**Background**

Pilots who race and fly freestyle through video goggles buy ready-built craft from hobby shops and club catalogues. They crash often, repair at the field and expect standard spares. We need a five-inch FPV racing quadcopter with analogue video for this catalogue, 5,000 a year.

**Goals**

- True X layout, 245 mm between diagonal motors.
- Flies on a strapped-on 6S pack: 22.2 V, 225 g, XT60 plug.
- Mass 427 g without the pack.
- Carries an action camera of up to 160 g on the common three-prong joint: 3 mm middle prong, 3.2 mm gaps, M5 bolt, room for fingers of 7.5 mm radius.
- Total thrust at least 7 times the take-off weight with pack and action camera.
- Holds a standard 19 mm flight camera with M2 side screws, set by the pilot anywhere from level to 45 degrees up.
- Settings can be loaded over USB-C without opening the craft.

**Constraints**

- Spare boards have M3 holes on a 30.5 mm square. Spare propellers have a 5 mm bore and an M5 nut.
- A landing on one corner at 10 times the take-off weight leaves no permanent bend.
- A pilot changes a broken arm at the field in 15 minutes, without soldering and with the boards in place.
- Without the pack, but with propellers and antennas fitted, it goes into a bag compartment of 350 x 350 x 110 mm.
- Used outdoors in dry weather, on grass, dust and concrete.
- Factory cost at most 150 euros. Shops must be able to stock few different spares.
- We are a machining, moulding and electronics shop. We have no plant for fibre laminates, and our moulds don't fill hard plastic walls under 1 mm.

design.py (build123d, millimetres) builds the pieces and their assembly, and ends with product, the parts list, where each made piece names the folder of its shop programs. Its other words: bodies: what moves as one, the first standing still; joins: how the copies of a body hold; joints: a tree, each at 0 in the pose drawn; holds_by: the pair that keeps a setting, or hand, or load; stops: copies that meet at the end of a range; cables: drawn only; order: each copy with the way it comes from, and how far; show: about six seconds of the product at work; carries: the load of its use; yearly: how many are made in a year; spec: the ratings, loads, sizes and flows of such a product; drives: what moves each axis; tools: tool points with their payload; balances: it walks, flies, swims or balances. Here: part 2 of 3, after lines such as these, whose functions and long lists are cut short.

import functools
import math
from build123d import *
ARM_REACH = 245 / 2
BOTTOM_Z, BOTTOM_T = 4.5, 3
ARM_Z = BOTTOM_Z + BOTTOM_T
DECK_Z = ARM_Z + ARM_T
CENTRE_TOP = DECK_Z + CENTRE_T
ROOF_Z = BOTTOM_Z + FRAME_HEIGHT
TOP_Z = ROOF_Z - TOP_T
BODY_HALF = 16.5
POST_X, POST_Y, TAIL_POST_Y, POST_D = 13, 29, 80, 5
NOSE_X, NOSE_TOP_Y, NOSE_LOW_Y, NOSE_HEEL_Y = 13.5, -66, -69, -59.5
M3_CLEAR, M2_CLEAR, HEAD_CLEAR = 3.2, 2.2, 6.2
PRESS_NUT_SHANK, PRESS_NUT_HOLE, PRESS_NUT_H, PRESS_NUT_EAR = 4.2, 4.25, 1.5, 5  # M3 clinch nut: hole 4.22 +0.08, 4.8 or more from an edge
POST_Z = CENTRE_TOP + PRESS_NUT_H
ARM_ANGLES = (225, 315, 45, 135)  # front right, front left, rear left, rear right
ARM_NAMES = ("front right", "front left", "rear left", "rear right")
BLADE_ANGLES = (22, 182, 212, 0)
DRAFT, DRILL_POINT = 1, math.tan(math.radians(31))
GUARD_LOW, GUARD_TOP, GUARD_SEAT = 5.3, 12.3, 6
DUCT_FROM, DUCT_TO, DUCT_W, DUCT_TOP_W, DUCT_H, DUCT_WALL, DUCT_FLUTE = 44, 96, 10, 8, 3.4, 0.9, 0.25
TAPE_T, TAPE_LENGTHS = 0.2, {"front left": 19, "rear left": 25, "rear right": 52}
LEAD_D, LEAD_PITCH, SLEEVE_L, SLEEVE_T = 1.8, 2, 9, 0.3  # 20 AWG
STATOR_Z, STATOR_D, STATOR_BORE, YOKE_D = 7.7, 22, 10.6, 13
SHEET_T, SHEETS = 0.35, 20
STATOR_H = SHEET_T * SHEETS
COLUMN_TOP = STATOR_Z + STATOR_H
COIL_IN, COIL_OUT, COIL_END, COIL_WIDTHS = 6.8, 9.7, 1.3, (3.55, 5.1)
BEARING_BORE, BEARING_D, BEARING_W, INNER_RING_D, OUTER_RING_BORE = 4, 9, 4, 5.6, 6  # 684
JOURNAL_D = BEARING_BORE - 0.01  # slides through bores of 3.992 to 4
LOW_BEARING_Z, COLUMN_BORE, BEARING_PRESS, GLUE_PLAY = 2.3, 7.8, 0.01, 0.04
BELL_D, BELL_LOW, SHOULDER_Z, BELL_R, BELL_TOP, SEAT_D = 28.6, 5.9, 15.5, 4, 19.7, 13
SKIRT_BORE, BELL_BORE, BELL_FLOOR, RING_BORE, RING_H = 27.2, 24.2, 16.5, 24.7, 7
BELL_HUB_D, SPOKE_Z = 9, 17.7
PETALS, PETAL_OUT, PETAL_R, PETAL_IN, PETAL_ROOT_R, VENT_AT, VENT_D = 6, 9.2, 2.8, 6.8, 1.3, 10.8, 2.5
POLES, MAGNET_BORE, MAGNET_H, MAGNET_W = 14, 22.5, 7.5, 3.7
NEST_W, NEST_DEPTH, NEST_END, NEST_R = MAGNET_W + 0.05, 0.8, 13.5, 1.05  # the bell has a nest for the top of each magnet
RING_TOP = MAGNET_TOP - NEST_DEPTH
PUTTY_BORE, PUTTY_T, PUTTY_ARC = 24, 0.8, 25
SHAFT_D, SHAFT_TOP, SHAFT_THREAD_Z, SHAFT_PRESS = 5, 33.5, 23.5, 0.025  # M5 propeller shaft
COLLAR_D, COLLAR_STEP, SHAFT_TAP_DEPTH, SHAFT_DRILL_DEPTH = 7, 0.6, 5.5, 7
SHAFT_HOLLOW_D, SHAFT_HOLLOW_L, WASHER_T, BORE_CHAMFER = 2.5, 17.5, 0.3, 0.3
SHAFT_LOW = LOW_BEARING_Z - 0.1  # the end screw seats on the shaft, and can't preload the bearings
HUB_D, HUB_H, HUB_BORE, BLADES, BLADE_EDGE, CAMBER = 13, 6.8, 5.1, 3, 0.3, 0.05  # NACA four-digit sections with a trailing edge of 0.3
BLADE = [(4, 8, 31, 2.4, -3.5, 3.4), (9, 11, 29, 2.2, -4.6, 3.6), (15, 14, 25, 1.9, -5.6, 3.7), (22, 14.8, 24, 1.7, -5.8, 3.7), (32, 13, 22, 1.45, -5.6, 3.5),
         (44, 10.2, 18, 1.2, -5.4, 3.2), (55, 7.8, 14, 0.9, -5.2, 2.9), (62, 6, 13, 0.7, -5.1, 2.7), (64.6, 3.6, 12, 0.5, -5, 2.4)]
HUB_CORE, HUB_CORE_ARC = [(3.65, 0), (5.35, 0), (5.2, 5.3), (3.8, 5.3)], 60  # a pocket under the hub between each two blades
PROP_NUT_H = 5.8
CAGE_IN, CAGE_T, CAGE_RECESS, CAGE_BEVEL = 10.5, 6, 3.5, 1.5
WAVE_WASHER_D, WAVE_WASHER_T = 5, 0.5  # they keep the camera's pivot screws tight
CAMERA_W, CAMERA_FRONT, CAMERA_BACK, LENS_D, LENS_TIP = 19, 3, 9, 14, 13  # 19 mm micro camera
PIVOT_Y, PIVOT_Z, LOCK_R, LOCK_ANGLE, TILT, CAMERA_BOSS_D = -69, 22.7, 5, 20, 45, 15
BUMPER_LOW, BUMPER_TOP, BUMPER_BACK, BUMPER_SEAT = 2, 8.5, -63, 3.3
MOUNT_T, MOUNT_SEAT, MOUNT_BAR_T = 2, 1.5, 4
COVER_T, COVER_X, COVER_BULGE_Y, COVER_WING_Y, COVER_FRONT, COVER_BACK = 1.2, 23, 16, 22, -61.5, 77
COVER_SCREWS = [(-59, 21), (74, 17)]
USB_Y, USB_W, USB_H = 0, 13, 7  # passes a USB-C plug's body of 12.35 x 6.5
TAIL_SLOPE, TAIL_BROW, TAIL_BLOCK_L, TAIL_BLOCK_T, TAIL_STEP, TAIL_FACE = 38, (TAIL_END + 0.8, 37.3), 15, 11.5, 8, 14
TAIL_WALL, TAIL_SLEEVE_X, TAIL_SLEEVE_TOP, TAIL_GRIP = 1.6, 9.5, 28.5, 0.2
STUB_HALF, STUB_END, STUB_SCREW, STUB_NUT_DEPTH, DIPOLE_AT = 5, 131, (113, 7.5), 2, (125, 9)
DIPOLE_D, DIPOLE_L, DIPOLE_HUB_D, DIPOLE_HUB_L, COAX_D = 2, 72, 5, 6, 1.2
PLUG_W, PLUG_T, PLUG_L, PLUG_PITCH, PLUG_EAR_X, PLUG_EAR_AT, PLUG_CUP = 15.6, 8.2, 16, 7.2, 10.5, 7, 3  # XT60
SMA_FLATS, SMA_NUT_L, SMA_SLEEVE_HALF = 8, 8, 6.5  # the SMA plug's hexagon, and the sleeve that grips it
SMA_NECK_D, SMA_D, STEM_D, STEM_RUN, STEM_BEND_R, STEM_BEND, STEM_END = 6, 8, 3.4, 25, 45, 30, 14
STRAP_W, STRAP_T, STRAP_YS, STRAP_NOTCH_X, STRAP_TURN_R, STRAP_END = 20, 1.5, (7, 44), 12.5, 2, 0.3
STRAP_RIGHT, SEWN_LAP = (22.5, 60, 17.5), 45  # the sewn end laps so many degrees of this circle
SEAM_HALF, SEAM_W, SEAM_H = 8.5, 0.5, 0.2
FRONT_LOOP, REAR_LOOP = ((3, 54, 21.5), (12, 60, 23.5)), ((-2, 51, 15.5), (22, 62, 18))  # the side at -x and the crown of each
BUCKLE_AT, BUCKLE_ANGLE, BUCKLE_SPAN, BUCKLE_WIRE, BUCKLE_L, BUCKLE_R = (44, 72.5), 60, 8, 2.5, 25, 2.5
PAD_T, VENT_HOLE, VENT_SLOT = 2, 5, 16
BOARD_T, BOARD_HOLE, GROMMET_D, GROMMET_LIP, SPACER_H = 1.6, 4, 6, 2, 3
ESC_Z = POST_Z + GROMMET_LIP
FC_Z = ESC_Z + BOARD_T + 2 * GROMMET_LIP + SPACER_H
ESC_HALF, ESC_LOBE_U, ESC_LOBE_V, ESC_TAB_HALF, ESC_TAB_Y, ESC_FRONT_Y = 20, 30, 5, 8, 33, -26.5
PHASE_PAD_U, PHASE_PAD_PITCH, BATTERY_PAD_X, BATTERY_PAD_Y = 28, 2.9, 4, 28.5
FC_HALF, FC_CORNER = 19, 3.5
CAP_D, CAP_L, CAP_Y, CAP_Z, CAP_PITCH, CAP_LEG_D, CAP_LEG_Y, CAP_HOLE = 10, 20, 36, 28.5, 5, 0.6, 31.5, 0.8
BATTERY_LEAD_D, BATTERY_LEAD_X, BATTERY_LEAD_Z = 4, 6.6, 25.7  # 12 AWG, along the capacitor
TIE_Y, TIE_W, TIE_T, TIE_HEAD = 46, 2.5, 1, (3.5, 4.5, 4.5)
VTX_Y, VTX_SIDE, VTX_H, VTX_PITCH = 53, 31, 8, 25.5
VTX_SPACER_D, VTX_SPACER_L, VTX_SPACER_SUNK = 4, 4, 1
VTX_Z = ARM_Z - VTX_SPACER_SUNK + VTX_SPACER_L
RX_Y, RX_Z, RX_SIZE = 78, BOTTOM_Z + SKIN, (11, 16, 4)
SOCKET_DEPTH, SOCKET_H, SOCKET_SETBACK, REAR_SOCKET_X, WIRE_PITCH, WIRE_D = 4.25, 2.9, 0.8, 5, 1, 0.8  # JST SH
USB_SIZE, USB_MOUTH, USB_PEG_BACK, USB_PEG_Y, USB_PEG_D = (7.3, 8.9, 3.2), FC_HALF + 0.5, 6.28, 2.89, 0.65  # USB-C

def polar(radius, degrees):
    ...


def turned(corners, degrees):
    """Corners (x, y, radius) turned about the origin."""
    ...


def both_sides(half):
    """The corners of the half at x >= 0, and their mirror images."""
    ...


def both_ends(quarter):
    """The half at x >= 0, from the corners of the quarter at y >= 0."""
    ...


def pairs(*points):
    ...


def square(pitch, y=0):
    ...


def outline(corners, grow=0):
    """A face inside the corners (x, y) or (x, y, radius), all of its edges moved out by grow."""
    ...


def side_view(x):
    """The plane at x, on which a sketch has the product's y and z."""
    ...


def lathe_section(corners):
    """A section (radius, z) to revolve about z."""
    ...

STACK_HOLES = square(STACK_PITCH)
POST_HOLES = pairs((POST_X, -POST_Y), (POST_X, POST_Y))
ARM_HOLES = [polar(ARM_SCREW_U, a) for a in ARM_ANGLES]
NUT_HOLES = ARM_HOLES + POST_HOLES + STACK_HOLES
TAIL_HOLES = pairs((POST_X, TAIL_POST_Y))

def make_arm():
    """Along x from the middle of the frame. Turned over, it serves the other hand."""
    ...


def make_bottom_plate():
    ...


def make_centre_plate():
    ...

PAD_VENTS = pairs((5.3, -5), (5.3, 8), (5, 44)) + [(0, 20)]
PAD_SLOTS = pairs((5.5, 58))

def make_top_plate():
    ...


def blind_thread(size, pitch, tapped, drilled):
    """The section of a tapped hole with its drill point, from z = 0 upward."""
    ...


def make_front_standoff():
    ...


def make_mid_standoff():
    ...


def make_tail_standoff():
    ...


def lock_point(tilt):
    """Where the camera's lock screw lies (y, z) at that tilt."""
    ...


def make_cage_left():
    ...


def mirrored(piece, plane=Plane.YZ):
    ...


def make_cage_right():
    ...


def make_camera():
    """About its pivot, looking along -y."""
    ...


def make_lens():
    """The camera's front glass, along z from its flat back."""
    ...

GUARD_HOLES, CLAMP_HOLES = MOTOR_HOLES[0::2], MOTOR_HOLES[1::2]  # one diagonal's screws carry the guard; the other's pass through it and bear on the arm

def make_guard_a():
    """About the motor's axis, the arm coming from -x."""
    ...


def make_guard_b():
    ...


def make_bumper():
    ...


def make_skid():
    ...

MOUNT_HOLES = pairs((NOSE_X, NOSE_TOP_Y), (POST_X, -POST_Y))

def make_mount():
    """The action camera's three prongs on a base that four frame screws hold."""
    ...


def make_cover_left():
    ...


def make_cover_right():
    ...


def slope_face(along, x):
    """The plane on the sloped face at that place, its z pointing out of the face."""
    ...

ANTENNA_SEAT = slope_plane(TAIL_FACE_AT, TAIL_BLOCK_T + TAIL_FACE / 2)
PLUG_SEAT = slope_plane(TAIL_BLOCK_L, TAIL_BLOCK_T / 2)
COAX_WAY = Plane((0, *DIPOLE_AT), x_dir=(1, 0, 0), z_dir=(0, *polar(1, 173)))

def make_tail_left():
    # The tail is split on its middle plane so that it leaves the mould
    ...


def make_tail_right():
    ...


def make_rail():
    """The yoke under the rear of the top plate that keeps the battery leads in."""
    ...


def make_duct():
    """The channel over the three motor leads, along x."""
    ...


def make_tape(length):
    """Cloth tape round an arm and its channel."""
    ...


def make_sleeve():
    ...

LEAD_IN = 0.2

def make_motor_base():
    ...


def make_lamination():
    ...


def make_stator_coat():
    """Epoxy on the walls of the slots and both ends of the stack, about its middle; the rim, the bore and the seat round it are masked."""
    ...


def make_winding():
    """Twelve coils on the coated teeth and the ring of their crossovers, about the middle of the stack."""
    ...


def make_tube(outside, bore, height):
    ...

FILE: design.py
def make_flux_ring():
    """Carries the magnets' flux at under 1.7 T, and seats against the teeth between the bell's nests."""
    inner, outer, low = RING_BORE / 2, (SKIRT_BORE - GLUE_PLAY) / 2, RING_TOP - RING_H
    with BuildPart() as ring:
        revolve(lathe_section([(inner, low), (outer, low), (outer, RING_TOP - LEAD_IN), (outer - LEAD_IN, RING_TOP), (inner, RING_TOP)]), Axis.Z)
    return ring.part


def petal():
    """One window of the bell, about +x."""
    lean = math.degrees(math.asin((PETAL_R - PETAL_ROOT_R) / (PETAL_OUT - PETAL_IN)))
    tip, root = [[Vector(at, 0) + polar(r, a) for a in angles] for at, r, angles in
                 ((PETAL_OUT, PETAL_R, (-90 - lean, 0, 90 + lean)), (PETAL_IN, PETAL_ROOT_R, (90 + lean, 180, 270 - lean)))]
    return Face(Wire([Edge.make_three_point_arc(*tip), Edge.make_line(tip[2], root[0]), Edge.make_three_point_arc(*root), Edge.make_line(root[2], tip[0])]))


def nest():
    """The pocket that spaces one magnet, about +x."""
    return outline(both_ends([(NEST_END, NEST_W / 2, NEST_R), (MAGNET_BORE / 2 - 1.5, NEST_W / 2)]))


def make_bell():
    rim, skirt, bore, crown = BELL_D / 2, SKIRT_BORE / 2, SHAFT_D / 2, (BELL_D / 2 - BELL_R, SHOULDER_Z + BELL_R)
    with BuildPart() as bell:
        with BuildSketch(Plane.XZ):
            with BuildLine():
                Polyline(crown, (SEAT_D / 2, BELL_TOP), (bore, BELL_TOP), (bore, BELL_FLOOR + BORE_CHAMFER), (bore + BORE_CHAMFER, BELL_FLOOR), (BELL_HUB_D / 2, BELL_FLOOR),
                         (BELL_HUB_D / 2, SPOKE_Z), (BELL_BORE / 2, SPOKE_Z), (BELL_BORE / 2, RING_TOP), (skirt, RING_TOP), (skirt, BELL_LOW + LEAD_IN),
                         (skirt + LEAD_IN, BELL_LOW), (rim - LEAD_IN, BELL_LOW), (rim, BELL_LOW + LEAD_IN), (rim, SHOULDER_Z))
                RadiusArc((rim, SHOULDER_Z), crown, -BELL_R)
            make_face()
        revolve(axis=Axis.Z)
        with BuildSketch(Plane.XY.offset(SPOKE_Z)):
            with PolarLocations(0, PETALS):
                add(petal())
            with PolarLocations(VENT_AT, PETALS, 180 / PETALS):
                Circle(VENT_D / 2)
        extrude(amount=BELL_R, mode=Mode.SUBTRACT)
        with BuildSketch(Plane.XY.offset(RING_TOP)):
            with PolarLocations(0, POLES):
                add(nest())
        extrude(amount=NEST_DEPTH, mode=Mode.SUBTRACT)
    return bell.part


def make_magnet():
    """An arc with parallel sides, about +x."""
    with BuildPart() as magnet:
        with BuildSketch():
            Circle((RING_BORE - GLUE_PLAY) / 2)
            Circle(MAGNET_BORE / 2, mode=Mode.SUBTRACT)
            Rectangle(RING_BORE, MAGNET_W, align=(Align.MIN, Align.CENTER), mode=Mode.INTERSECT)
        extrude(amount=MAGNET_H)
    return magnet.part


def make_putty():
    """A dab under the flux ring. The balancing machine gives each rotor's places and amounts, to grade G6.3; two equal dabs are drawn"""
    inner, outer, top = PUTTY_BORE / 2, SKIRT_BORE / 2, RING_TOP - RING_H
    with BuildPart() as putty:
        revolve(lathe_section([(inner, top), (inner + PUTTY_T, top - PUTTY_T), (outer, top - PUTTY_T), (outer, top)]), Axis.Z, PUTTY_ARC)
    return putty.part


def make_shaft():
    journal, seat, thread = JOURNAL_D / 2, (SHAFT_D + SHAFT_PRESS) / 2, SHAFT_D / 2
    section = [(0, SHAFT_LOW), (journal - LEAD_IN, SHAFT_LOW), (journal, SHAFT_LOW + LEAD_IN), (journal, COLUMN_TOP), (INNER_RING_D / 2, COLUMN_TOP),
               (INNER_RING_D / 2, COLUMN_TOP + COLLAR_STEP), (COLLAR_D / 2, COLUMN_TOP + COLLAR_STEP), (COLLAR_D / 2, BELL_FLOOR), (seat, BELL_FLOOR), (seat, BELL_TOP),
               (thread, BELL_TOP + LEAD_IN), (thread, SHAFT_TOP - 0.5), (thread - 0.5, SHAFT_TOP), (0, SHAFT_TOP)]
    with BuildPart() as shaft:
        revolve(lathe_section(section), Axis.Z)
        revolve(Pos(0, 0, SHAFT_LOW) * blind_thread(2, 0.4, SHAFT_TAP_DEPTH, SHAFT_DRILL_DEPTH), Axis.Z, mode=Mode.SUBTRACT)
        hollow, floor = SHAFT_HOLLOW_D / 2, SHAFT_TOP - SHAFT_HOLLOW_L
        revolve(lathe_section([(0, SHAFT_TOP), (hollow, SHAFT_TOP), (hollow, floor), (0, floor - hollow * DRILL_POINT)]), Axis.Z, mode=Mode.SUBTRACT)
    return shaft.part


# ======== Propellers
def blade_point(row, s, side=0):
    """The point at the share s of the chord from the leading edge: side 1 on the blade's back, -1 on its face, 0 on its camber line."""
    radius, chord, angle, thickness, trailing, height = row
    run, rise = polar(chord, angle)
    half = 0
    if side:
        form = 5 * (0.2969 * math.sqrt(s) - 0.126 * s - 0.3516 * s ** 2 + 0.2843 * s ** 3 - 0.1036 * s ** 4)
        half = (thickness - 0.3 * BLADE_EDGE) * form + s * BLADE_EDGE / 2
    return Vector(radius, trailing + run * (1 - s), height + rise * (0.5 - s) + 4 * CAMBER * chord * s * (1 - s) + side * half)


def blade_section(row):
    """One curve from the trailing edge over the back, round the nose and along the face."""
    steps = [k / 6 for k in range(-6, 7)]
    points = [blade_point(row, t * t, -math.copysign(1, t)) for t in steps]
    return Face(Wire([Edge.make_spline(points, parameters=steps), Edge.make_line(points[-1], points[0])]))


@functools.cache
def make_propeller_ccw():
    with BuildPart() as blade:
        loft([blade_section(row) for row in BLADE])
    with BuildPart() as core:
        revolve(lathe_section(HUB_CORE), Axis.Z, HUB_CORE_ARC)
    lean = HUB_H * math.tan(math.radians(0.6 * DRAFT))
    with BuildPart() as propeller:
        revolve(lathe_section([(HUB_BORE / 2 + lean, 0), (HUB_D / 2, 0), (HUB_D / 2 - 2 * lean, HUB_H, 0.5), (HUB_BORE / 2, HUB_H)]), Axis.Z)
        with PolarLocations(0, BLADES):
            add(blade.part)
        with PolarLocations(0, BLADES, (360 / BLADES - HUB_CORE_ARC) / 2):
            add(core.part, mode=Mode.SUBTRACT)
    return propeller.part


def make_propeller_cw():
    return mirrored(make_propeller_ccw(), Plane.XZ)


# ======== Battery straps and pad
def strap_runs(loop):
    """The strap's centre line in x and z from its sewn end, as turns (centre, radius, first heading, angle) with straights between them."""
    eye, turn, lay = 1.5 * STRAP_T, STRAP_TURN_R + STRAP_T / 2, STRAP_T + 0.02
    sewn_bar = Vector(*BUCKLE_AT) - polar(BUCKLE_SPAN, BUCKLE_ANGLE)
    (*right, r_right), (*left, r_left), (*crown, r_crown) = STRAP_RIGHT, *loop
    circles = [(right, r_right - lay), ((sewn_bar.X, sewn_bar.Y), -eye), (right, -r_right), ((STRAP_NOTCH_X, TOP_Z + STRAP_TURN_R), -turn), ((-STRAP_NOTCH_X, TOP_Z + STRAP_TURN_R), -turn),
               (left, -r_left), (crown, -r_crown), (BUCKLE_AT, eye), (crown, r_crown + lay), (left, r_left + lay)]
    headings = []
    for (a, ra), (b, rb) in zip(circles, circles[1:]):
        span = Vector(*b) - Vector(*a)
        headings.append(math.degrees(math.atan2(span.Y, span.X) - math.asin((rb - ra) / span.length)))
    headings = [headings[0] - SEWN_LAP, *headings, headings[-1] + 10]
    return [(Vector(*c), r, come, math.copysign((go - come) * math.copysign(1, r) % 360, r)) for (c, r), come, go in zip(circles, headings, headings[1:])]


def band(runs, shifts, end):
    """The face in x and z between two lines beside the strap's centre line, running on straight by end at both ends."""
    edges, tips = [], []
    for shift in shifts:
        arcs = [[centre + polar(radius + shift, heading + angle * share - 90) for share in (0, 0.5, 1)] for centre, radius, heading, angle in runs]
        first, last = arcs[0][0] - polar(end, runs[0][2]), arcs[-1][2] + polar(end, runs[-1][2] + runs[-1][3])
        edges += [Edge.make_three_point_arc(*arc) for arc in arcs]
        edges += [Edge.make_line(a, b) for a, b in zip([first] + [arc[2] for arc in arcs], [arc[0] for arc in arcs] + [last])]
        tips.append((first, last))
    return Plane.XZ * Face(Wire(edges + [Edge.make_line(*tip) for tip in zip(*tips)]))


def make_strap(loop):
    """Hook-and-loop webbing, across y."""
    with BuildPart() as strap:
        extrude(band(strap_runs(loop), (STRAP_T / 2, -STRAP_T / 2), STRAP_END), STRAP_W / 2, both=True)
    return strap.part


def make_seam(runs, side):
    """Stitching along both edges of these runs and across their ends, on one face of the strap; the stitches are drawn as one line"""
    inset = [list(run) for run in runs]
    for run, first in ((inset[0], True), (inset[-1], False)):
        turn = math.degrees(1.5 / run[1])
        run[2:] = run[2] + turn * first, run[3] - turn
    face = side * STRAP_T / 2
    with BuildPart() as seam:
        extrude(band(inset, (face, face + side * SEAM_H), SEAM_W + 0.1), SEAM_HALF, both=True)
        extrude(band(inset, (face - side * SEAM_H, face + 2 * side * SEAM_H), 0.1), SEAM_HALF - SEAM_W, both=True, mode=Mode.SUBTRACT)
    return seam.part


def make_edge_seam(loop):
    """From the top plate round the inside of the loop, through the buckle and out to the tip."""
    return make_seam(strap_runs(loop)[5:], 1)


def make_buckle_seam():
    """The box stitch through both layers of the end that is folded round the buckle."""
    return make_seam(strap_runs(FRONT_LOOP)[:1], -1)


def make_front_strap():
    return make_strap(FRONT_LOOP)


def make_rear_strap():
    return make_strap(REAR_LOOP)


def make_buckle():
    """A wire loop in the xy plane: the strap folds round the bar on the y axis, and is sewn round the other."""
    with BuildPart() as buckle:
        with BuildLine() as path:
            FilletPolyline((-BUCKLE_SPAN, 0.1), (-BUCKLE_SPAN, BUCKLE_L / 2), (0, BUCKLE_L / 2), (0, -BUCKLE_L / 2), (-BUCKLE_SPAN, -BUCKLE_L / 2), (-BUCKLE_SPAN, -0.1), radius=BUCKLE_R)
        with BuildSketch(Plane(path.line @ 0, z_dir=path.line % 0)):
            Circle(BUCKLE_WIRE / 2)
        sweep()
    return buckle.part


def make_pad():
    edge, front, rear = 16, STRAP_YS[0] - STRAP_W / 2, STRAP_YS[1] + STRAP_W / 2
    half = [(0, -19, 4), (edge, -9, 2), (edge, front - 2, 1), (14, front, 1), (14, POST_Y - 8, 1), (9.5, POST_Y - 3.5, 2), (9.5, POST_Y + 3.5, 2), (14, POST_Y + 8, 1),
            (14, rear, 1), (edge, rear + 2, 1), (edge, 66, 2), (9, 76, 2)]
    with BuildPart() as pad:
        with BuildSketch():
            add(outline(both_sides(half)))
            with Locations(*PAD_VENTS):
                Circle(VENT_HOLE / 2, mode=Mode.SUBTRACT)
            with Locations(*PAD_SLOTS):
                SlotOverall(VENT_SLOT, VENT_HOLE, rotation=90, mode=Mode.SUBTRACT)
        extrude(amount=PAD_T)
    return pad.part


# ======== Boards
def esc_outline():
    lobe = turned([(ESC_LOBE_U, -ESC_LOBE_V, 1), (ESC_LOBE_U, ESC_LOBE_V, 1)], 45)
    root = ESC_HALF - ESC_LOBE_V * math.sqrt(2)
    half = both_ends([(ESC_HALF, root, 2), *lobe, (root, ESC_HALF, 2)])
    return outline(both_sides([(ESC_TAB_HALF, ESC_FRONT_Y, 1), (ESC_TAB_HALF, -ESC_HALF, 1), *half, (ESC_TAB_HALF, ESC_HALF, 1), (ESC_TAB_HALF, ESC_TAB_Y, 1)]))


CAP_HOLES = pairs((CAP_PITCH / 2, CAP_LEG_Y))


def make_esc():
    """Four-channel speed controller, 55 A: three motor pads on each corner, the battery pads on the tab."""
    with BuildPart() as board:
        with BuildSketch():
            add(esc_outline())
            with Locations(*STACK_HOLES):
                Circle(BOARD_HOLE / 2, mode=Mode.SUBTRACT)
            with Locations(*CAP_HOLES):
                Circle(CAP_HOLE / 2, mode=Mode.SUBTRACT)
        extrude(amount=BOARD_T)
    return board.part


def fc_outline():
    return outline(both_sides(both_ends([(FC_HALF, FC_HALF, FC_CORNER)])))


def make_fc():
    with BuildPart() as board:
        with BuildSketch():
            add(fc_outline())
            with Locations(*STACK_HOLES):
                Circle(BOARD_HOLE / 2, mode=Mode.SUBTRACT)
            with Locations(*[(USB_MOUTH - USB_PEG_BACK, USB_Y + y) for y in (USB_PEG_Y, -USB_PEG_Y)]):
                Circle(USB_PEG_D / 2, mode=Mode.SUBTRACT)
        extrude(amount=BOARD_T)
    return board.part


# ======== Bought units
def make_grommet():
    """z = 0 is the underside of its board."""
    lip, neck = GROMMET_D / 2, BOARD_HOLE / 2
    with BuildPart() as grommet:
        revolve(lathe_section([(1.5, -GROMMET_LIP), (lip, -GROMMET_LIP, 0.5), (lip, 0), (neck, 0), (neck, BOARD_T), (lip, BOARD_T), (lip, BOARD_T + GROMMET_LIP, 0.5),
                               (1.5, BOARD_T + GROMMET_LIP)]), Axis.Z)
    return grommet.part


def make_capacitor():
    """Lies behind the battery pads, its legs bent down into them; built where it stands."""
    with BuildPart() as capacitor:
        with BuildSketch(Plane((0, CAP_Y, CAP_Z), z_dir=(0, 1, 0))):
            Circle(CAP_D / 2)
        extrude(amount=CAP_L)
        fillet(capacitor.edges().filter_by(GeomType.CIRCLE), 0.6)
        for x, y in CAP_HOLES:
            with BuildLine():
                FilletPolyline((x, y, ESC_Z - 0.5), (x, y, CAP_Z), (x, CAP_Y + 1, CAP_Z), radius=1.5)
            with BuildSketch(Plane((x, y, ESC_Z - 0.5))):
                Circle(CAP_LEG_D / 2)
            sweep()
    return capacitor.part


def make_cable_tie():
    """Binds the capacitor to the battery leads, which spares its legs and their pads; built where it stands."""
    with BuildSketch() as bundle:
        with Locations((0, CAP_Z)):
            Circle(CAP_D / 2)
        with Locations(*pairs((BATTERY_LEAD_X, BATTERY_LEAD_Z))):
            Circle(BATTERY_LEAD_D / 2)
        make_hull()
    with BuildPart() as tie:
        with BuildSketch(Plane.XZ.offset(-TIE_Y)):
            add(bundle.sketch)
            offset(amount=TIE_T)
            add(bundle.sketch, mode=Mode.SUBTRACT)
        extrude(amount=TIE_W / 2, both=True)
        with Locations((BATTERY_LEAD_X + (BATTERY_LEAD_D + TIE_T) / 2, TIE_Y, BATTERY_LEAD_Z)):
            Box(*TIE_HEAD, align=(Align.MIN, Align.CENTER, Align.CENTER))
    return tie.part


def make_battery_plug():
    """XT60 with two screw ears; its mouth at z = 0, facing +z."""
    w, t = PLUG_W / 2, PLUG_T / 2
    shell = [(w, -t), (w, t), (2.5 - w, t), (-w, t - 2.5), (-w, 2.5 - t), (2.5 - w, -t)]
    with BuildPart() as plug:
        extrude(outline(shell), -PLUG_L)
        with Locations((0, -t, -PLUG_EAR_AT)):
            Box(2 * PLUG_EAR_X + 5, 4, 5, align=(Align.CENTER, Align.MIN, Align.CENTER))
        extrude(outline(shell, -0.7), -8, mode=Mode.SUBTRACT)
        with Locations(*[(x, y, -PLUG_L - PLUG_CUP) for x, y in pairs((PLUG_PITCH / 2, 0))]):
            Cylinder(1.75, PLUG_L + PLUG_CUP - 1, align=(Align.CENTER, Align.CENTER, Align.MIN))
        with BuildSketch(Plane.XZ.offset(t)):
            with Locations(*pairs((PLUG_EAR_X, -PLUG_EAR_AT))):
                Circle(1)
        extrude(amount=-4, mode=Mode.SUBTRACT)
    return plug.part


def make_socket(ways):
    """A side-entry socket with its keyed plug in it; the mouth at y = 0, the wires leave toward -y."""
    with BuildPart() as socket:
        Box(ways + 2, SOCKET_DEPTH, SOCKET_H, align=(Align.CENTER, Align.MIN, Align.MIN))
        with Locations((0, 0, SOCKET_H / 2)):
            Box(ways + 1, 1.5, 1.8, align=(Align.CENTER, Align.MAX, Align.CENTER))
    return socket.part


def make_usb():
    """The mouth at x = 0, facing +x."""
    depth, width, height = USB_SIZE
    with BuildPart() as usb:
        with BuildSketch(side_view(0)):
            with Locations((0, height / 2)):
                RectangleRounded(width, height, 1.3)
        extrude(amount=-depth)
        with BuildSketch(side_view(0)):
            with Locations((0, height / 2)):
                RectangleRounded(width - 0.6, height - 0.6, 1)
                Rectangle(6.7, 0.7, mode=Mode.SUBTRACT)
        extrude(amount=1.2 - depth, mode=Mode.SUBTRACT)
    return usb.part


def make_vtx():
    """The video transmitter in its finned heat sink."""
    with BuildPart() as vtx:
        with BuildSketch():
            RectangleRounded(VTX_SIDE, VTX_SIDE, 2.5)
        extrude(amount=VTX_H)
        with Locations((0, 0, VTX_H)):
            with GridLocations(3, 0, 7, 1):
                Box(1.6, VTX_SIDE, 4, mode=Mode.SUBTRACT)
        with BuildSketch():
            with Locations(*square(VTX_PITCH)):
                Circle(1)
        extrude(amount=6, mode=Mode.SUBTRACT)
    return vtx.part


def make_receiver():
    with BuildPart() as receiver:
        Box(*RX_SIZE, align=(Align.CENTER, Align.CENTER, Align.MIN))
        fillet(receiver.edges().filter_by(Axis.Y), 1)
    return receiver.part


def make_video_antenna():
    """Its SMA socket's neck under z = 0, the stem bending toward -y, the faceted cap at its end."""
    with BuildPart() as antenna:
        neck, collar = SMA_NECK_D / 2, SMA_D / 2
        boot = lambda z: neck + (STEM_D / 2 + 0.3 - neck) * (z - SMA_NUT_L) / (STEM_RUN - SMA_NUT_L)
        ribs = [corner for z in range(14, STEM_RUN - 1, 2) for corner in ((boot(z), z), (boot(z) - 0.3, z + 0.4), (boot(z + 0.8), z + 0.8))]
        revolve(lathe_section([(0, -6), (1.5, -6), (1.5, -3.5), (collar, -3.5), (collar, -TAIL_WALL), (neck, -TAIL_WALL), (neck, SMA_NUT_L), *ribs,
                               (boot(STEM_RUN), STEM_RUN), (0, STEM_RUN)]), Axis.Z)
        with BuildSketch():
            RegularPolygon(SMA_FLATS / 2, 6, major_radius=False, rotation=30)
        extrude(amount=SMA_NUT_L)
        with BuildLine(Plane.YZ):
            bend = JernArc((0, STEM_RUN), (0, 1), STEM_BEND_R, STEM_BEND)
            Line(bend @ 1, bend @ 1 + (bend % 1) * STEM_END)
        with BuildSketch(Plane.XY.offset(STEM_RUN)):
            Circle(STEM_D / 2)
        sweep()
        way = Vector(0, *polar(1, 90 + STEM_BEND))
        root = Vector(0, -STEM_BEND_R, STEM_RUN) + Vector(0, *polar(STEM_BEND_R, STEM_BEND)) + way * (STEM_END - 1)
        for height, radius in ((0, 4), (7, 10.5), (16, 10.5), (22, 5.5)):
            with BuildSketch(Plane(root + way * height, x_dir=(1, 0, 0), z_dir=way)):
                RegularPolygon(radius, 6)
        loft(ruled=True)
    return antenna.part


def make_dipole():
    """The receiver's T antenna, along z."""
    with BuildPart() as dipole:
        Cylinder(DIPOLE_D / 2, DIPOLE_L)
        Cylinder(DIPOLE_HUB_D / 2, DIPOLE_HUB_L)
    return dipole.part


def make_screw(size, length, head_d, head_h, crown, key=0):
    """A screw with a rounded or chamfered head, and a hexagon socket or, without a key, a cross recess."""
    with BuildPart() as screw:
        r = size / 2
        with BuildSketch(Plane.XZ):
            with BuildLine():
                rim, top = (head_d / 2, head_h - crown[1]), (crown[0] / 2, head_h)
                Polyline(top, (0, head_h), (0, -length), (0.78 * r, -length), (r, 0.24 * r - length), (r, 0), (head_d / 2, 0), rim)
                SagittaArc(rim, top, -crown[1] / 6)
            make_face()
        revolve(axis=Axis.Z)
        with BuildSketch(Plane.XY.offset(head_h)):
            if key:
                RegularPolygon(key / 2, 6, major_radius=False)
            else:
                Rectangle(size, size / 4)
                Rectangle(size / 4, size)
        extrude(amount=-0.6 * head_h, mode=Mode.SUBTRACT)
    return screw.part


def make_button_screw(length):
    return make_screw(3, length, 5.7, 1.65, (2.6, 1.3), 2)  # ISO 7380 M3


def make_cap_screw(length):
    return make_screw(2, length, 3.8, 2, (3.4, 0.2), 1.5)  # ISO 4762 M2


def make_pan_screw(size, length):
    return make_screw(size, length, 2 * size, 1.6, (2.4, 0.9))  # ISO 7045


def make_nut(size, flats, height, collar=0, flange=0):
    """A hexagon nut; collar: the height over its nylon insert; flange: that diameter."""
    with BuildPart() as nut:
        with BuildSketch():
            RegularPolygon(flats / 2, 6, major_radius=False)
        extrude(amount=height)
        corner = flats / math.sqrt(3) + 0.01
        revolve(lathe_section([(0, 0), (flats / 2, 0), (corner, size / 10), (corner, height - size / 10), (flats / 2 - 0.01, height), (0, height)]), Axis.Z, mode=Mode.INTERSECT)
        if collar:
            revolve(lathe_section([(0, height), (0.47 * flats, height), (0.47 * flats, collar, size / 5), (0, collar)]), Axis.Z)
        if flange:
            revolve(lathe_section([(0, 0), (flange / 2, 0), (flange / 2, 0.7), (flats / 2 - 0.2, 1.5), (0, 1.5)]), Axis.Z)
        Hole(size / 2)
    return nut.part


def make_press_nut():
    with BuildPart() as nut:
        revolve(lathe_section([(1.5, -0.9), (PRESS_NUT_SHANK / 2, -0.9), (PRESS_NUT_SHANK / 2, 0), (3.15, 0), (3.15, PRESS_NUT_H), (1.5, PRESS_NUT_H)]), Axis.Z)
    return nut.part


# ======== Places
def up(points, z):
    return [Pos(x, y, z) for x, y in points]


def down(points, z):
    """Screws that go in from below."""
    return [Pos(x, y, z) * Rot(180, 0, 0) for x, y in points]


def sideways(x, y, z):
    """A screw whose head bears at x and faces away from the middle."""
    return Pos(x, y, z) * Rot(0, math.copysign(90, x), 0)


ARMS = [Rot(0, 0, angle) for angle in ARM_ANGLES]
MOTORS = [arm * Pos(ARM_REACH, 0, DECK_Z) for arm in ARMS]
ROTORS = [Pos(motor.position) * Rot(0, 0, angle) for motor, angle in zip(MOTORS, BLADE_ANGLES)]
BEARING_ZS = (LOW_BEARING_Z, COLUMN_TOP - BEARING_W)
SOCKET_Y = FC_HALF - SOCKET_SETBACK
HARNESS_SOCKETS = [Pos(0, ESC_FRONT_Y + SOCKET_SETBACK, ESC_Z + BOARD_T), Pos(0, -SOCKET_Y, FC_Z) * Rot(0, 180, 0)]
CAMERA_SOCKET = Pos(0, -SOCKET_Y, FC_Z + BOARD_T)
REAR_SOCKETS = [Pos(x, SOCKET_Y, FC_Z + BOARD_T) * Rot(0, 0, 180) for x in (REAR_SOCKET_X, -REAR_SOCKET_X)]  # transmitter, receiver


def under_motors(holes, z):
    """Screws from below at these holes of guard A, and at their mirror images in guard B."""
    return [motor * place for k, motor in enumerate(MOTORS) for place in down([(x, -y if k % 2 else y) for x, y in holes], z - DECK_Z)]


if __name__ == "__main__":
    arm, base, lamination, winding, bell, ring, magnet, shaft = (make_arm(), make_motor_base(), make_lamination(), make_winding(), make_bell(), make_flux_ring(),
                                                                 make_magnet(), make_shaft())
    outer_ring, inner_ring = make_tube(BEARING_D, OUTER_RING_BORE, BEARING_W), make_tube(INNER_RING_D, BEARING_BORE, BEARING_W)
    guard_a, guard_b, cw, ccw, duct, sleeve = make_guard_a(), make_guard_b(), make_propeller_cw(), make_propeller_ccw(), make_duct(), make_sleeve()
    front_standoff, mid_standoff, tail_standoff, buckle, grommet = make_front_standoff(), make_mid_standoff(), make_tail_standoff(), make_buckle(), make_grommet()
    sockets = {ways: make_socket(ways) for ways in (3, 4, 5, 8)}
    coat, putty, buckle_seam = make_stator_coat(), make_putty(), make_buckle_seam()
    m3 = {length: make_button_screw(length) for length in (8, 10, 12, 16, 30)}
    m2 = {length: make_cap_screw(length) for length in (6, 8, 10)}
    pan, tapping = make_pan_screw(2, 5), make_pan_screw(2.2, 6.5)
    press_nut, lock_nut, prop_nut = make_press_nut(), make_nut(3, 5.5, 2.4, 4), make_nut(5, 8, 4.4, PROP_NUT_H, 11)
    washer, spacer, vtx_spacer = make_tube(5, M2_CLEAR, WASHER_T), make_tube(5, M3_CLEAR, SPACER_H), make_tube(VTX_SPACER_D, M2_CLEAR, VTX_SPACER_L)
    on_arm = dict(zip(ARM_NAMES, ARMS))
    pocket_x, cover_x, wave_washer = CAGE_IN + CAGE_T - CAGE_RECESS, BODY_HALF + COVER_T, make_tube(WAVE_WASHER_D, M2_CLEAR, WAVE_WASHER_T)
    pivots = [sideways(x, PIVOT_Y, PIVOT_Z) for x in (pocket_x, -pocket_x)]
    assembly = Compound(children=[
        Pos(0, 0, BOTTOM_Z) * make_bottom_plate(),  # Bottom plate-1
        *[place * Pos(0, 0, DECK_Z if k % 2 else ARM_Z) * Rot(180 * (k % 2), 0, 0) * arm for k, place in enumerate(ARMS)],  # Arm
        Pos(0, 0, DECK_Z) * make_centre_plate(),  # Centre plate-1
        Pos(0, 0, TOP_Z) * make_top_plate(),  # Top plate-1
        *[place * press_nut for place in up(NUT_HOLES, CENTRE_TOP)],  # Press nut
        *[place * m3[12] for place in down(ARM_HOLES, BOTTOM_Z)],  # Arm screw
        *[place * m3[16] for place in down(POST_HOLES, BOTTOM_Z)],  # Post screw

        *[place * front_standoff for place in up(POST_HOLES[:2], POST_Z)],  # Front standoff
        *[place * mid_standoff for place in up(POST_HOLES[2:], POST_Z)],  # Mid standoff
        *[place * tail_standoff for place in up(TAIL_HOLES, ARM_Z)],  # Tail standoff
        Pos() * make_cage_left(),  # Cage left-1
        Pos() * make_cage_right(),  # Cage right-1
        Pos() * make_bumper(),  # Chin bumper-1
        Pos() * make_skid(),  # Tail skid-1
        *[place * m3[8] for place in down(pairs((NOSE_X, NOSE_LOW_Y)) + TAIL_HOLES, BUMPER_SEAT)],  # Belly screw
        *[place * m3[8] for place in down(pairs((NOSE_X, NOSE_HEEL_Y)), BOTTOM_Z)],  # Cage screw
        Pos() * make_mount(),  # Action camera mount-1
        *[place * m3[8] for place in up(MOUNT_HOLES[:2], ROOF_Z + MOUNT_SEAT) + up(POST_HOLES[2:] + TAIL_HOLES, ROOF_Z)],  # Top screw
        *[place * m3[12] for place in up(MOUNT_HOLES[2:], ROOF_Z + MOUNT_SEAT)],  # Rail screw
        Pos(0, PIVOT_Y, PIVOT_Z) * make_camera(),  # Camera-1
        Pos(0, PIVOT_Y - LENS_TIP + 1, PIVOT_Z) * Rot(90, 0, 0) * make_lens(),  # Camera lens-1
        *[pivot * wave_washer for pivot in pivots],  # Wave washer
        *[place * m2[6] for place in [*[pivot * Pos(0, 0, WAVE_WASHER_T) for pivot in pivots], sideways(pocket_x, *lock_point(0))]],  # Camera screw
        Pos() * make_cover_left(),  # Cover left-1
        Pos() * make_cover_right(),  # Cover right-1
        *[sideways(x, *COVER_SCREWS[0]) * pan for x in (cover_x, -cover_x)],  # Cover screw
        *[sideways(x, *COVER_SCREWS[1]) * tapping for x in (cover_x, -cover_x)],  # Cover tail screw
        Pos() * make_tail_left(),  # Tail left-1
        Pos() * make_tail_right(),  # Tail right-1
        Pos() * make_rail(),  # Lead yoke-1
        sideways(STUB_HALF - STUB_NUT_DEPTH, *STUB_SCREW) * m2[8],  # Tail screw-1
        sideways(STUB_NUT_DEPTH - STUB_HALF, *STUB_SCREW) * Rot(0, 0, 30) * make_nut(2, 4, 1.6),  # Tail nut-1
        PLUG_SEAT.location * make_battery_plug(),  # Battery plug-1
        *[slope_face(TAIL_BLOCK_L - PLUG_EAR_AT, x).location * pan for x in (PLUG_EAR_X, -PLUG_EAR_X)],  # Plug screw
        ANTENNA_SEAT.location * make_video_antenna(),  # Video antenna-1
        Pos(0, *DIPOLE_AT) * Rot(0, 90, 0) * make_dipole(),  # Receiver antenna-1
        Pos(0, RX_Y, RX_Z) * make_receiver(),  # Receiver-1
        Pos(0, VTX_Y, VTX_Z) * make_vtx(),  # Video transmitter-1
        *[place * vtx_spacer for place in up(square(VTX_PITCH, VTX_Y), VTX_Z - VTX_SPACER_L)],  # Transmitter spacer
        *[place * m2[10] for place in down(square(VTX_PITCH, VTX_Y), BOTTOM_Z)],  # Transmitter screw
        *[place * m3[30] for place in down(STACK_HOLES, BOTTOM_Z)],  # Stack screw
        Pos(0, 0, ESC_Z) * make_esc(),  # Speed controller-1
        Pos() * make_capacitor(),  # Capacitor-1
        Pos() * make_cable_tie(),  # Cable tie-1
        Pos(0, 0, FC_Z) * make_fc(),  # Flight controller-1
        *[place * sockets[8] for place in HARNESS_SOCKETS],  # Harness socket
        CAMERA_SOCKET * sockets[3],  # Camera socket-1
        REAR_SOCKETS[0] * sockets[4],  # Rear socket-1
        REAR_SOCKETS[1] * sockets[5],  # Receiver socket-1
        Pos(USB_MOUTH, USB_Y, FC_Z + BOARD_T) * make_usb(),  # USB socket-1
        *[place * grommet for z in (ESC_Z, FC_Z) for place in up(STACK_HOLES, z)],  # Grommet
        *[place * spacer for place in up(STACK_HOLES, ESC_Z + BOARD_T + GROMMET_LIP)],  # Stack spacer
        *[place * lock_nut for place in up(STACK_HOLES, FC_Z + BOARD_T + GROMMET_LIP)],  # Stack lock nut
        *[place * Pos(ARM_REACH, 0, 0) * guard_a for place in ARMS[0::2]],  # Arm guard A
        *[place * Pos(ARM_REACH, 0, 0) * guard_b for place in ARMS[1::2]],  # Arm guard B
        *[place * m3[8] for place in under_motors(CLAMP_HOLES, ARM_Z)],  # Motor screw
        *[place * m3[10] for place in under_motors(GUARD_HOLES, GUARD_SEAT)],  # Guard screw
        *[motor * base for motor in MOTORS],  # Motor base
        *[motor * Pos(0, 0, STATOR_Z + k * SHEET_T) * lamination for motor in MOTORS for k in range(SHEETS)],  # Lamination
        *[motor * Pos(0, 0, STATOR_Z + STATOR_H / 2) * coat for motor in MOTORS],  # Stator coat
        *[motor * Pos(0, 0, STATOR_Z + STATOR_H / 2) * winding for motor in MOTORS],  # Winding
        *[motor * Pos(0, 0, z) * outer_ring for motor in MOTORS for z in BEARING_ZS],  # Bearing outer ring
        *[rotor * Pos(0, 0, z) * inner_ring for rotor in ROTORS for z in BEARING_ZS],  # Bearing inner ring
        *[rotor * shaft for rotor in ROTORS],  # Motor shaft
        *[rotor * bell for rotor in ROTORS],  # Bell
        *[rotor * ring for rotor in ROTORS],  # Flux ring
        *[rotor * Rot(0, 0, k * 360 / POLES) * Pos(0, 0, STATOR_Z) * magnet for rotor in ROTORS for k in range(0, POLES, 2)],  # Magnet
        *[rotor * Rot(0, 0, k * 360 / POLES) * Pos(0, 0, STATOR_Z) * magnet for rotor in ROTORS for k in range(1, POLES, 2)],  # South magnet
        *[rotor * Rot(0, 0, angle) * putty for rotor in ROTORS for angle in (0, 180)],  # Balancing putty
        *[rotor * Pos(0, 0, SHAFT_LOW - WASHER_T) * washer for rotor in ROTORS],  # Shaft washer
        *[rotor * Pos(0, 0, SHAFT_LOW - WASHER_T) * Rot(180, 0, 0) * pan for rotor in ROTORS],  # Shaft screw
        *[rotor * Pos(0, 0, BELL_TOP) * cw for rotor in ROTORS[0::2]],  # Propeller CW
        *[rotor * Pos(0, 0, BELL_TOP) * ccw for rotor in ROTORS[1::2]],  # Propeller CCW
        *[rotor * Pos(0, 0, BELL_TOP + HUB_H) * prop_nut for rotor in ROTORS],  # Propeller nut
        *[place * Pos(DUCT_FROM, 0, DECK_Z) * duct for place in ARMS],  # Lead channel
        *[on_arm[name] * Pos(DUCT_TO + 0.5, 0, DECK_Z) * sleeve for name in ARM_NAMES if name != "front left"],  # Lead sleeve
        on_arm["front left"] * Pos(DUCT_TO + 0.5, 0, DECK_Z) * sleeve,  # Lead wrap-1
        on_arm["front left"] * Pos(DUCT_FROM, 0, DECK_Z) * make_tape(TAPE_LENGTHS["front left"]),  # Tape front left-1
        on_arm["rear left"] * Pos(DUCT_FROM, 0, DECK_Z) * make_tape(TAPE_LENGTHS["rear left"]),  # Tape rear left-1
        on_arm["rear right"] * Pos(DUCT_FROM, 0, DECK_Z) * make_tape(TAPE_LENGTHS["rear right"]),  # Tape rear right-1
        Pos(0, 0, ROOF_Z) * make_pad(),  # Battery pad-1
        Pos(0, STRAP_YS[0], 0) * make_front_strap(),  # Front strap-1
        Pos(0, STRAP_YS[1], 0) * make_rear_strap(),  # Rear strap-1
        *[Pos(BUCKLE_AT[0], y, BUCKLE_AT[1]) * Rot(0, -BUCKLE_ANGLE, 0) * buckle for y in STRAP_YS],  # Buckle
        *[Pos(0, y, 0) * buckle_seam for y in STRAP_YS],  # Buckle seam
        Pos(0, STRAP_YS[0], 0) * make_edge_seam(FRONT_LOOP),  # Front edge seam-1
        Pos(0, STRAP_YS[1], 0) * make_edge_seam(REAR_LOOP),  # Rear edge seam-1
    ])


# ======== The product
FRAME_ALLOY, CLINCH_ALLOY = "aluminium 7075-T6", "aluminium 6061-T6"  # clinch nuts need a sheet under 80 HRB
BLACK, YELLOW, GREEN, ANODISED = "#1b1b1d plastic", "#c6dc14 plastic", "#3fe04a plastic", "black anodised"


def made(folder, material, finish, **more):
    return {"folder": folder, "material": material, "finish": finish, **more}


def bought(name, material, finish, grams, **more):
    return {"bought": name, "material": material, "finish": finish, "grams": grams, **more}


def standard(name, finish="blackened steel"):
    return {"bought": name, "finish": finish}


def tapped(size, pitch, start, way, length):
    return {"male": False, "d": size, "pitch": pitch, "from": list(start), "to": [a + b * length for a, b in zip(start, way)]}


def copies(name, count, first=1):
    return [f"{name}-{k}" for k in range(first, first + count)]


def of_motor(name, k, count=1):
    """The copies that belong to motor k."""
    return copies(name, count, k * count + 1)


PROPELLERS = ["Propeller CW-1", "Propeller CCW-1", "Propeller CW-2", "Propeller CCW-2"]
GUARDS = ["Arm guard A-1", "Arm guard B-1", "Arm guard A-2", "Arm guard B-2"]
CAMERA = "FPV camera 19 mm, analogue, 5 to 36 V, 0.6 W"
SEAM_GRAMS = {"Buckle seam": 0.01, "Front edge seam": 0.04, "Rear edge seam": 0.04}
UP, DOWN, LEFT, RIGHT = [0, 0, 1], [0, 0, -1], [1, 0, 0], [-1, 0, 0]

pieces = {
    "Bottom plate": made("bottom_plate", FRAME_ALLOY, ANODISED),
    "Arm": made("arm", FRAME_ALLOY, ANODISED),
    "Centre plate": made("centre_plate", CLINCH_ALLOY, ANODISED),
    "Top plate": made("top_plate", FRAME_ALLOY, ANODISED),
    "Front standoff": made("front_standoff", "aluminium 7075-T6", ANODISED),
    "Mid standoff": made("mid_standoff", "aluminium 7075-T6", ANODISED),
    "Tail standoff": made("tail_standoff", "aluminium 7075-T6", ANODISED),
    "Cage left": made("cage_left", "aluminium 7075-T6", ANODISED),
    "Cage right": made("cage_right", "aluminium 7075-T6", ANODISED),
    "Chin bumper": made("chin_bumper", "TPU", YELLOW),
    "Tail skid": made("tail_skid", "TPU", YELLOW),
    "Arm guard A": made("arm_guard_a", "TPU", YELLOW),
    "Arm guard B": made("arm_guard_b", "TPU", YELLOW),
    "Lead yoke": made("lead_yoke", "TPU", YELLOW),
    "Action camera mount": made("action_camera_mount", "TPU", BLACK),
    "Tail left": made("tail_left", "TPU", BLACK),
    "Tail right": made("tail_right", "TPU", BLACK),
    "Cover left": made("cover_left", "PC", BLACK),
    "Cover right": made("cover_right", "PC", BLACK),
    "Lead channel": made("lead_channel", "PVC", BLACK),
    "Motor base": made("motor_base", "aluminium 7075-T6", ANODISED),
    "Lamination": made("lamination", "electrical steel M270-35A", "dark grey steel"),
    "Motor shaft": made("motor_shaft", "stainless steel 420", "stainless steel"),
    "Bell": made("bell", "aluminium 7075-T6", ANODISED),
    "Flux ring": made("flux_ring", "mild steel S235", "nickel"),
    "Battery pad": made("battery_pad", "rubber", "black rubber"),
    "Front strap": made("front_strap", "fabric", "black fabric"),
    "Rear strap": made("rear_strap", "fabric", "black fabric"),
    "Buckle": made("buckle", "stainless steel 304", "stainless steel"),
    "Speed controller": made("speed_controller", "FR4", "green"),
    "Flight controller": made("flight_controller", "FR4", "green"),
    # Propellers are wearing parts, sold in sets by propeller makers, whose tools fill edges far under a common mould's least wall
    "Propeller CW": bought("propeller 5.1 x 3.5 inch, three blades, 5 mm bore, clockwise", "PC", GREEN, 3.2),
    "Propeller CCW": bought("propeller 5.1 x 3.5 inch, three blades, 5 mm bore, anticlockwise", "PC", GREEN, 3.2),
    "Winding": bought("enamelled copper wire 0.5 mm, class 200, 9 turns a tooth, dLRK in delta", "copper", "copper", 4.8),
    "Stator coat": bought("insulating epoxy resin, class H, fused on from powder", "epoxy resin", "#4f8a3a paint", 0.25),
    "Magnet": bought("arc magnet N52H, nickel plated, north pole inside", "NdFeB", "nickel", 0.23),
    "South magnet": bought("arc magnet N52H, nickel plated, south pole inside", "NdFeB", "nickel", 0.23),
    "Balancing putty": bought("epoxy balancing putty", "epoxy resin", "#3a8fd0 plastic", 0.01),
    **{name: bought("polyester sewing thread, white", "fabric", "white fabric", grams, flexible=True) for name, grams in SEAM_GRAMS.items()},
    "Bearing outer ring": standard("BEARING 684", "steel"),  # 684ZZ; balls and shields are left out
    "Bearing inner ring": standard("BEARING 684", "steel"),
    "Shaft washer": standard("ISO7089 M2", "brass"),
    "Shaft screw": standard("ISO7045 M2x5", "steel"),
    "Propeller nut": bought("propeller lock nut M5, low, flanged, with nylon insert", "steel", "blackened steel", 1.8, threads=[tapped(5, 0.8, (0, 0, 0), UP, PROP_NUT_H)]),
    # All screws that go into metal without a lock nut are set with thread lock. Those whose heads bear on TPU take 0.15 N m (250 N, 14 MPa), the other M3 0.6 N m.
    # Liquid lock cracks PC and ABS: the covers' and the camera's screws come with a dry nylon patch instead, and the covers' are run down with 0.04 N m over the patch's drag.
    "Motor screw": standard("ISO7380 M3x8"),
    "Guard screw": standard("ISO7380 M3x10"),
    "Cage screw": standard("ISO7380 M3x8"),
    "Arm screw": standard("ISO7380 M3x12"),
    "Post screw": standard("ISO7380 M3x16"),
    "Belly screw": standard("ISO7380 M3x8"),
    "Top screw": standard("ISO7380 M3x8", "stainless steel"),
    "Rail screw": standard("ISO7380 M3x12", "stainless steel"),
    "Stack screw": standard("ISO7380 M3x30"),
    "Press nut": standard("CLINCH M3", "zinc steel"),
    "Stack lock nut": standard("ISO10511 M3", "zinc steel"),
    "Camera screw": standard("ISO4762 M2x6"),
    "Wave washer": standard("DIN137 M2"),
    "Cover screw": standard("ISO7045 M2x5"),
    "Cover tail screw": standard("TAPPING 2.2x6.5"),
    "Plug screw": standard("ISO7045 M2x5", "stainless steel"),
    "Tail screw": standard("ISO4762 M2x8"),
    "Tail nut": standard("ISO4032 M2"),
    "Transmitter screw": standard("ISO4762 M2x10"),
    "Transmitter spacer": bought("nylon spacer M2 x 4", "PA6", BLACK, 0.04),
    "Stack spacer": bought("nylon spacer M3 x 3", "PA6", BLACK, 0.03),
    "Grommet": bought("silicone damping grommet M3, for a 4 mm hole", "silicone", "dark grey rubber", 0.1),
    # Camera and battery plug have brass inserts for their screws
    "Camera": bought(CAMERA, "ABS", BLACK, 5.7, threads=[tapped(2, 0.4, (side * CAMERA_W / 2, y - PIVOT_Y, z - PIVOT_Z), (-side, 0, 0), 3)
                                                        for side in (1, -1) for y, z in ((PIVOT_Y, PIVOT_Z), lock_point(0))]),
    "Camera lens": bought(CAMERA, "glass", "#232a48 glass", 0.2),
    "Video transmitter": bought("video transmitter 5.8 GHz 1.6 W, 7 to 34 V, MMCX, with heat sink", "aluminium", "dark grey paint", 18.9,
                                threads=[tapped(2, 0.4, (x, y, 0), UP, 6) for x, y in square(VTX_PITCH)]),
    "Video antenna": bought("FPV antenna 5.8 GHz, circular polarised, with SMA pigtail", "PC", BLACK, 8),
    "Receiver": bought("radio receiver 2.4 GHz, 5 V, in heat shrink", "FR4", BLACK, 1.2),
    "Receiver antenna": bought("T antenna 2.4 GHz", "TPU", BLACK, 1),
    "Battery plug": bought("XT60 plug with screw ears, 60 A", "PA6", "#e8b818 plastic", 4.5,
                           threads=[tapped(2, 0.4, (x, -PLUG_T / 2, z), (0, 1, 0), 4) for x, z in pairs((PLUG_EAR_X, -PLUG_EAR_AT))]),
    "Capacitor": bought("electrolytic capacitor 1000 uF 35 V, low ESR, 10 x 20", "aluminium", BLACK, 2.6),
    "Cable tie": bought("cable tie 2.5 x 100, cut short", "PA6", BLACK, 0.2, flexible=True),
    "Harness socket": bought("JST SH socket and plug, 8 ways", "PA6", "white plastic", 0.2),
    "Camera socket": bought("JST SH socket and plug, 3 ways", "PA6", "white plastic", 0.1),
    "Rear socket": bought("JST SH socket and plug, 4 ways", "PA6", "white plastic", 0.1),
    "Receiver socket": bought("JST SH socket and plug, 5 ways", "PA6", "white plastic", 0.1),  # its plug is too wide for the transmitter's socket, which carries the battery's volts
    "USB socket": bought("USB-C socket, 16 pins, surface mount", "stainless steel", "stainless steel", 0.6),
    "Lead sleeve": bought("heat-shrink sleeve, black", "polyolefin", "black rubber", 0.06, flexible=True),
    "Lead wrap": bought("cloth tape 19 mm, white", "fabric", "white fabric", 0.06, flexible=True),
    **{f"Tape {name}": bought("cloth tape 19 mm, white", "fabric", "white fabric", round(length / 150, 2), flexible=True) for name, length in TAPE_LENGTHS.items()},
}


def magnets(k):
    return [*of_motor("Magnet", k, POLES // 2), *of_motor("South magnet", k, POLES // 2)]


def rotor_copies(k):
    return [*of_motor("Motor shaft", k), *of_motor("Bell", k), *of_motor("Flux ring", k), *magnets(k), *of_motor("Balancing putty", k, 2), *of_motor("Bearing inner ring", k, 2),
            *of_motor("Shaft washer", k), *of_motor("Shaft screw", k), PROPELLERS[k], *of_motor("Propeller nut", k)]


def motor_joins(k):
    base, shaft, bell, ring, coat, winding = (f"{name}-{k + 1}" for name in ("Motor base", "Motor shaft", "Bell", "Flux ring", "Stator coat", "Winding"))
    sheets = of_motor("Lamination", k, SHEETS)
    return [*[[upper, lower, "glue"] for lower, upper in zip(sheets, sheets[1:])],  # bonding varnish, baked on the keyed mandrel
            [coat, sheets[-1], "glue"], [winding, coat, "tie"],
            *[[sheet, base, "glue"] for sheet in sheets],  # the wound stack is bonded on the column
            *[[outer, base, "press"] for outer in of_motor("Bearing outer ring", k, 2)],
            [bell, shaft, "press"], [ring, bell, "glue"], *[[part, ring, "glue"] for part in magnets(k) + of_motor("Balancing putty", k, 2)],
            [f"Shaft screw-{k + 1}", shaft, "glue"]]  # thread lock


def put(names, way, travel=40):
    return {"put": [names] if isinstance(names, str) else names, "from": list(way), "travel": travel}


def in_place(names, how):
    return {"put": [names] if isinstance(names, str) else names, "in_place": how}


def motor_steps(k):
    n, bearings, sheets = k + 1, list(zip(of_motor("Bearing outer ring", k, 2), of_motor("Bearing inner ring", k, 2))), of_motor("Lamination", k, SHEETS)
    stator = [{"put": sheets[:1]}, *[put(sheet, UP, 15) for sheet in sheets[1:]],  # the die drops them on the mandrel, where they are baked into one stack
              in_place(f"Stator coat-{n}", "poured"), in_place(f"Winding-{n}", "wound")]
    rotor = [{"put": [f"Motor shaft-{n}"]}, put(f"Bell-{n}", UP), put(f"Flux ring-{n}", DOWN), put(magnets(k), DOWN),
             in_place(of_motor("Balancing putty", k, 2), "poured")]  # on the balancing machine, once the magnets' glue has set
    motor = [{"put": [f"Motor base-{n}"]}, put(list(bearings[0]), DOWN, 15), put(list(bearings[1]), UP, 15), {"group": f"stator {n}", "steps": stator}, put(f"@stator {n}", UP, 15),
             {"group": f"rotor {n}", "steps": rotor}, put(f"@rotor {n}", UP), put(f"Shaft washer-{n}", DOWN, 15), put(f"Shaft screw-{n}", DOWN, 15)]
    return [{"group": f"motor {n}", "steps": motor}, put(f"@motor {n}", UP), put(of_motor("Motor screw", k, 2), DOWN, 20), put(GUARDS[k], DOWN, 20),
            put(of_motor("Guard screw", k, 2), DOWN, 20)]


def stop(point, way, body="frame", place=Pos()):
    """A point of a cable's way and the direction there, given in the coordinates of a place."""
    at, ahead = ((place * Pos(*p)).position for p in (point, Vector(*point) + Vector(*way).normalized()))
    return [body, [round(v, 2) for v in at], [round(v, 3) for v in ahead - at]]


def cable(name, d, finish, *stops):
    return {"name": name, "d": d, "finish": finish, "through": list(stops)}


def phase_lead(k, lane):
    arm, v, low = ARMS[k], lane * LEAD_PITCH, DECK_Z + SLEEVE_T + 0.2 + LEAD_D / 2
    return cable(f"{ARM_NAMES[k]} phase {'ABC'[lane + 1]}, 20 AWG", LEAD_D, "black rubber",
                 stop((PHASE_PAD_U, lane * PHASE_PAD_PITCH, ESC_Z + BOARD_T + LEAD_D / 2), (1, 0, 0), place=arm), stop((36.5, 1.15 * v, 17.6), (1, 0, -0.85), place=arm),
                 stop((DUCT_FROM, v, low), (1, 0, 0), place=arm), stop((DUCT_TO + SLEEVE_L + 0.5, v, low), (1, 0, 0), place=arm),
                 stop((ARM_REACH - 8.5, v, DECK_Z + STATOR_Z - COIL_END - 1.2), (1, 0, 1), place=arm))


def battery_lead(side, name, finish):
    return cable(f"battery {name}, 12 AWG", BATTERY_LEAD_D, finish, stop((side * 5.2, BATTERY_PAD_Y - 1, ESC_Z + BOARD_T + BATTERY_LEAD_D / 2), (side * 0.1, 1, 0)),
                 *[stop((side * BATTERY_LEAD_X, y, BATTERY_LEAD_Z), (0, 1, 0)) for y in (TIE_Y - TIE_W, 62)], stop((side * 4.8, 76, 26.3), (side * -0.1, 1, 0.15)),
                 stop((side * PLUG_PITCH / 2, 0, -PLUG_L - PLUG_CUP), UP, place=PLUG_SEAT.location))


def from_socket(place):
    return stop((0, -1.5, SOCKET_H / 2), (0, -1, 0), place=place)


def over_capacitor(side):
    return [stop((side * 7.5, y, CAP_Z + 4.5), (0, 1, 0)) for y in (CAP_Y, TIE_Y + TIE_W)]


def flat_lead(name, cores, *stops):
    """28 AWG wires side by side across x, one for each core (what it carries, its colour)."""
    return [cable(f"{name} {core}, 28 AWG", WIRE_D, f"{colour} rubber", *[[body, [x + (k - (len(cores) - 1) / 2) * WIRE_PITCH, y, z], way] for body, (x, y, z), way in stops])
            for k, (core, colour) in enumerate(cores)]


# Rails: battery 22.2 V (25.2 V full), XT60 and 12 AWG leads to the speed controller; 11 A in mean flight, 4 x 38 A in bursts.
#   A 1000 uF capacitor and a 26 V suppressor diode at the battery pads take the spikes of braking; both boards' regulators bear 36 V.
#   10 V, 0.2 A and 3.3 V, 0.08 A: the speed controller's own regulators, for its four gate drivers and its four processors.
#   Battery, 0.6 A, through a 1.5 A fuse and the harness to the flight controller, which passes 0.25 A of it to the video transmitter and makes
#   5 V, 2 A for the camera and the receiver, and 3.3 V, 0.3 A for its processor, gyro, barometer and log memory.
#   USB, 5 V, 0.3 A on the bench, feeds the 3.3 V regulator alone: a diode from each source keeps it off the 5 V rail and the battery's.
# Motors: one 55 A (65 A peak) bridge each, by three 20 AWG leads; the controller brakes them and reads their back EMF, so there is no brake or encoder.
# Camera: 5 V, ground and video into the overlay chip. Transmitter: battery, ground, video and control. Receiver: 5 V, ground and a serial pair.
#   Their plugs have 3, 4 and 5 ways, so that the receiver's can't reach the battery's volts.
# There is no stop button: the radio's arming switch and its failsafe stop the motors, and the battery plug cuts the supply.
# The motors' path has no fuse, which would drop the craft: the flight controller watches the pack's volts and amps, and warns the pilot. The pack is not part of the product.
cables = [
    *[phase_lead(k, lane) for k in range(4) for lane in (-1, 0, 1)],
    battery_lead(1, "plus", "red rubber"),
    battery_lead(-1, "minus", "black rubber"),
    *flat_lead("harness", [("plus", "red"), ("minus", "black"), ("current", "yellow"), ("telemetry", "green"), *[(f"motor {n}", "white") for n in range(1, 5)]],
               from_socket(HARNESS_SOCKETS[0]), stop((0, -31, 20.4), (0, -1, 0)), stop((0, -34, 23.4), UP), stop((0, -31, 26.4), (0, 1, 0)),
               stop((0, -1.5, SOCKET_H / 2), (0, 1, 0), place=HARNESS_SOCKETS[1])),
    *flat_lead("camera", [("plus", "red"), ("minus", "black"), ("video", "yellow")], from_socket(CAMERA_SOCKET), stop((0, -33, 31.5), (0, -1, 0)), stop((0, -47, 24), (0, -1, -0.4)),
               stop((0, PIVOT_Y + CAMERA_BACK, PIVOT_Z + 5), (0, -1, 0), "camera")),
    *flat_lead("transmitter", [("control", "green"), ("video", "yellow"), ("minus", "black"), ("plus", "red")], from_socket(REAR_SOCKETS[0]), *over_capacitor(1),
               stop((2.2, 61, 33.3), (-0.2, 1, -0.1)), stop((1.5, 66.5, 26), DOWN), stop((1.5, 66.5, VTX_Z + VTX_H), DOWN)),
    *flat_lead("receiver", [("signal in", "white"), ("signal out", "blue"), ("minus", "black"), ("plus", "red")], from_socket(REAR_SOCKETS[1] * Pos(-WIRE_PITCH / 2, 0, 0)), *over_capacitor(-1),
               stop((-2, 66, 32.5), (0.3, 1, -0.1)), stop((0, 72.5, 24), DOWN), stop((0, 72.5, RX_Z + RX_SIZE[2]), DOWN)),
    cable("video coax", 1.8, "black rubber", stop((3, VTX_Y + VTX_SIDE / 2, 14.5), (0, 1, 0)), stop((2, 84, 15.2), (-0.1, 1, 0.2)), stop((0, 0, -6), UP, place=ANTENNA_SEAT.location)),
    cable("receiver coax", COAX_D, "grey rubber", stop((0, RX_Y + RX_SIZE[1] / 2, RX_Z + 3), (0, 1, 0)), stop((0, 0, 27), DOWN, place=COAX_WAY.location),
          stop((0, 0, DIPOLE_HUB_D / 2), DOWN, place=COAX_WAY.location)),
]

STRAP_ENDS = ("Front", "Rear")
SLOPE_OUT = [0, *polar(1, TAIL_SLOPE + 90)]
order = [
    {"put": ["Bottom plate-1"]},
    *[put(arm, UP, 15) for arm in copies("Arm", 4)],
    {"group": "centre", "steps": [{"put": ["Centre plate-1"]}, put(copies("Press nut", len(NUT_HOLES)), UP, 10)]},
    put("@centre", UP, 15), put(copies("Arm screw", 4), DOWN), put(copies("Stack screw", 4), DOWN),
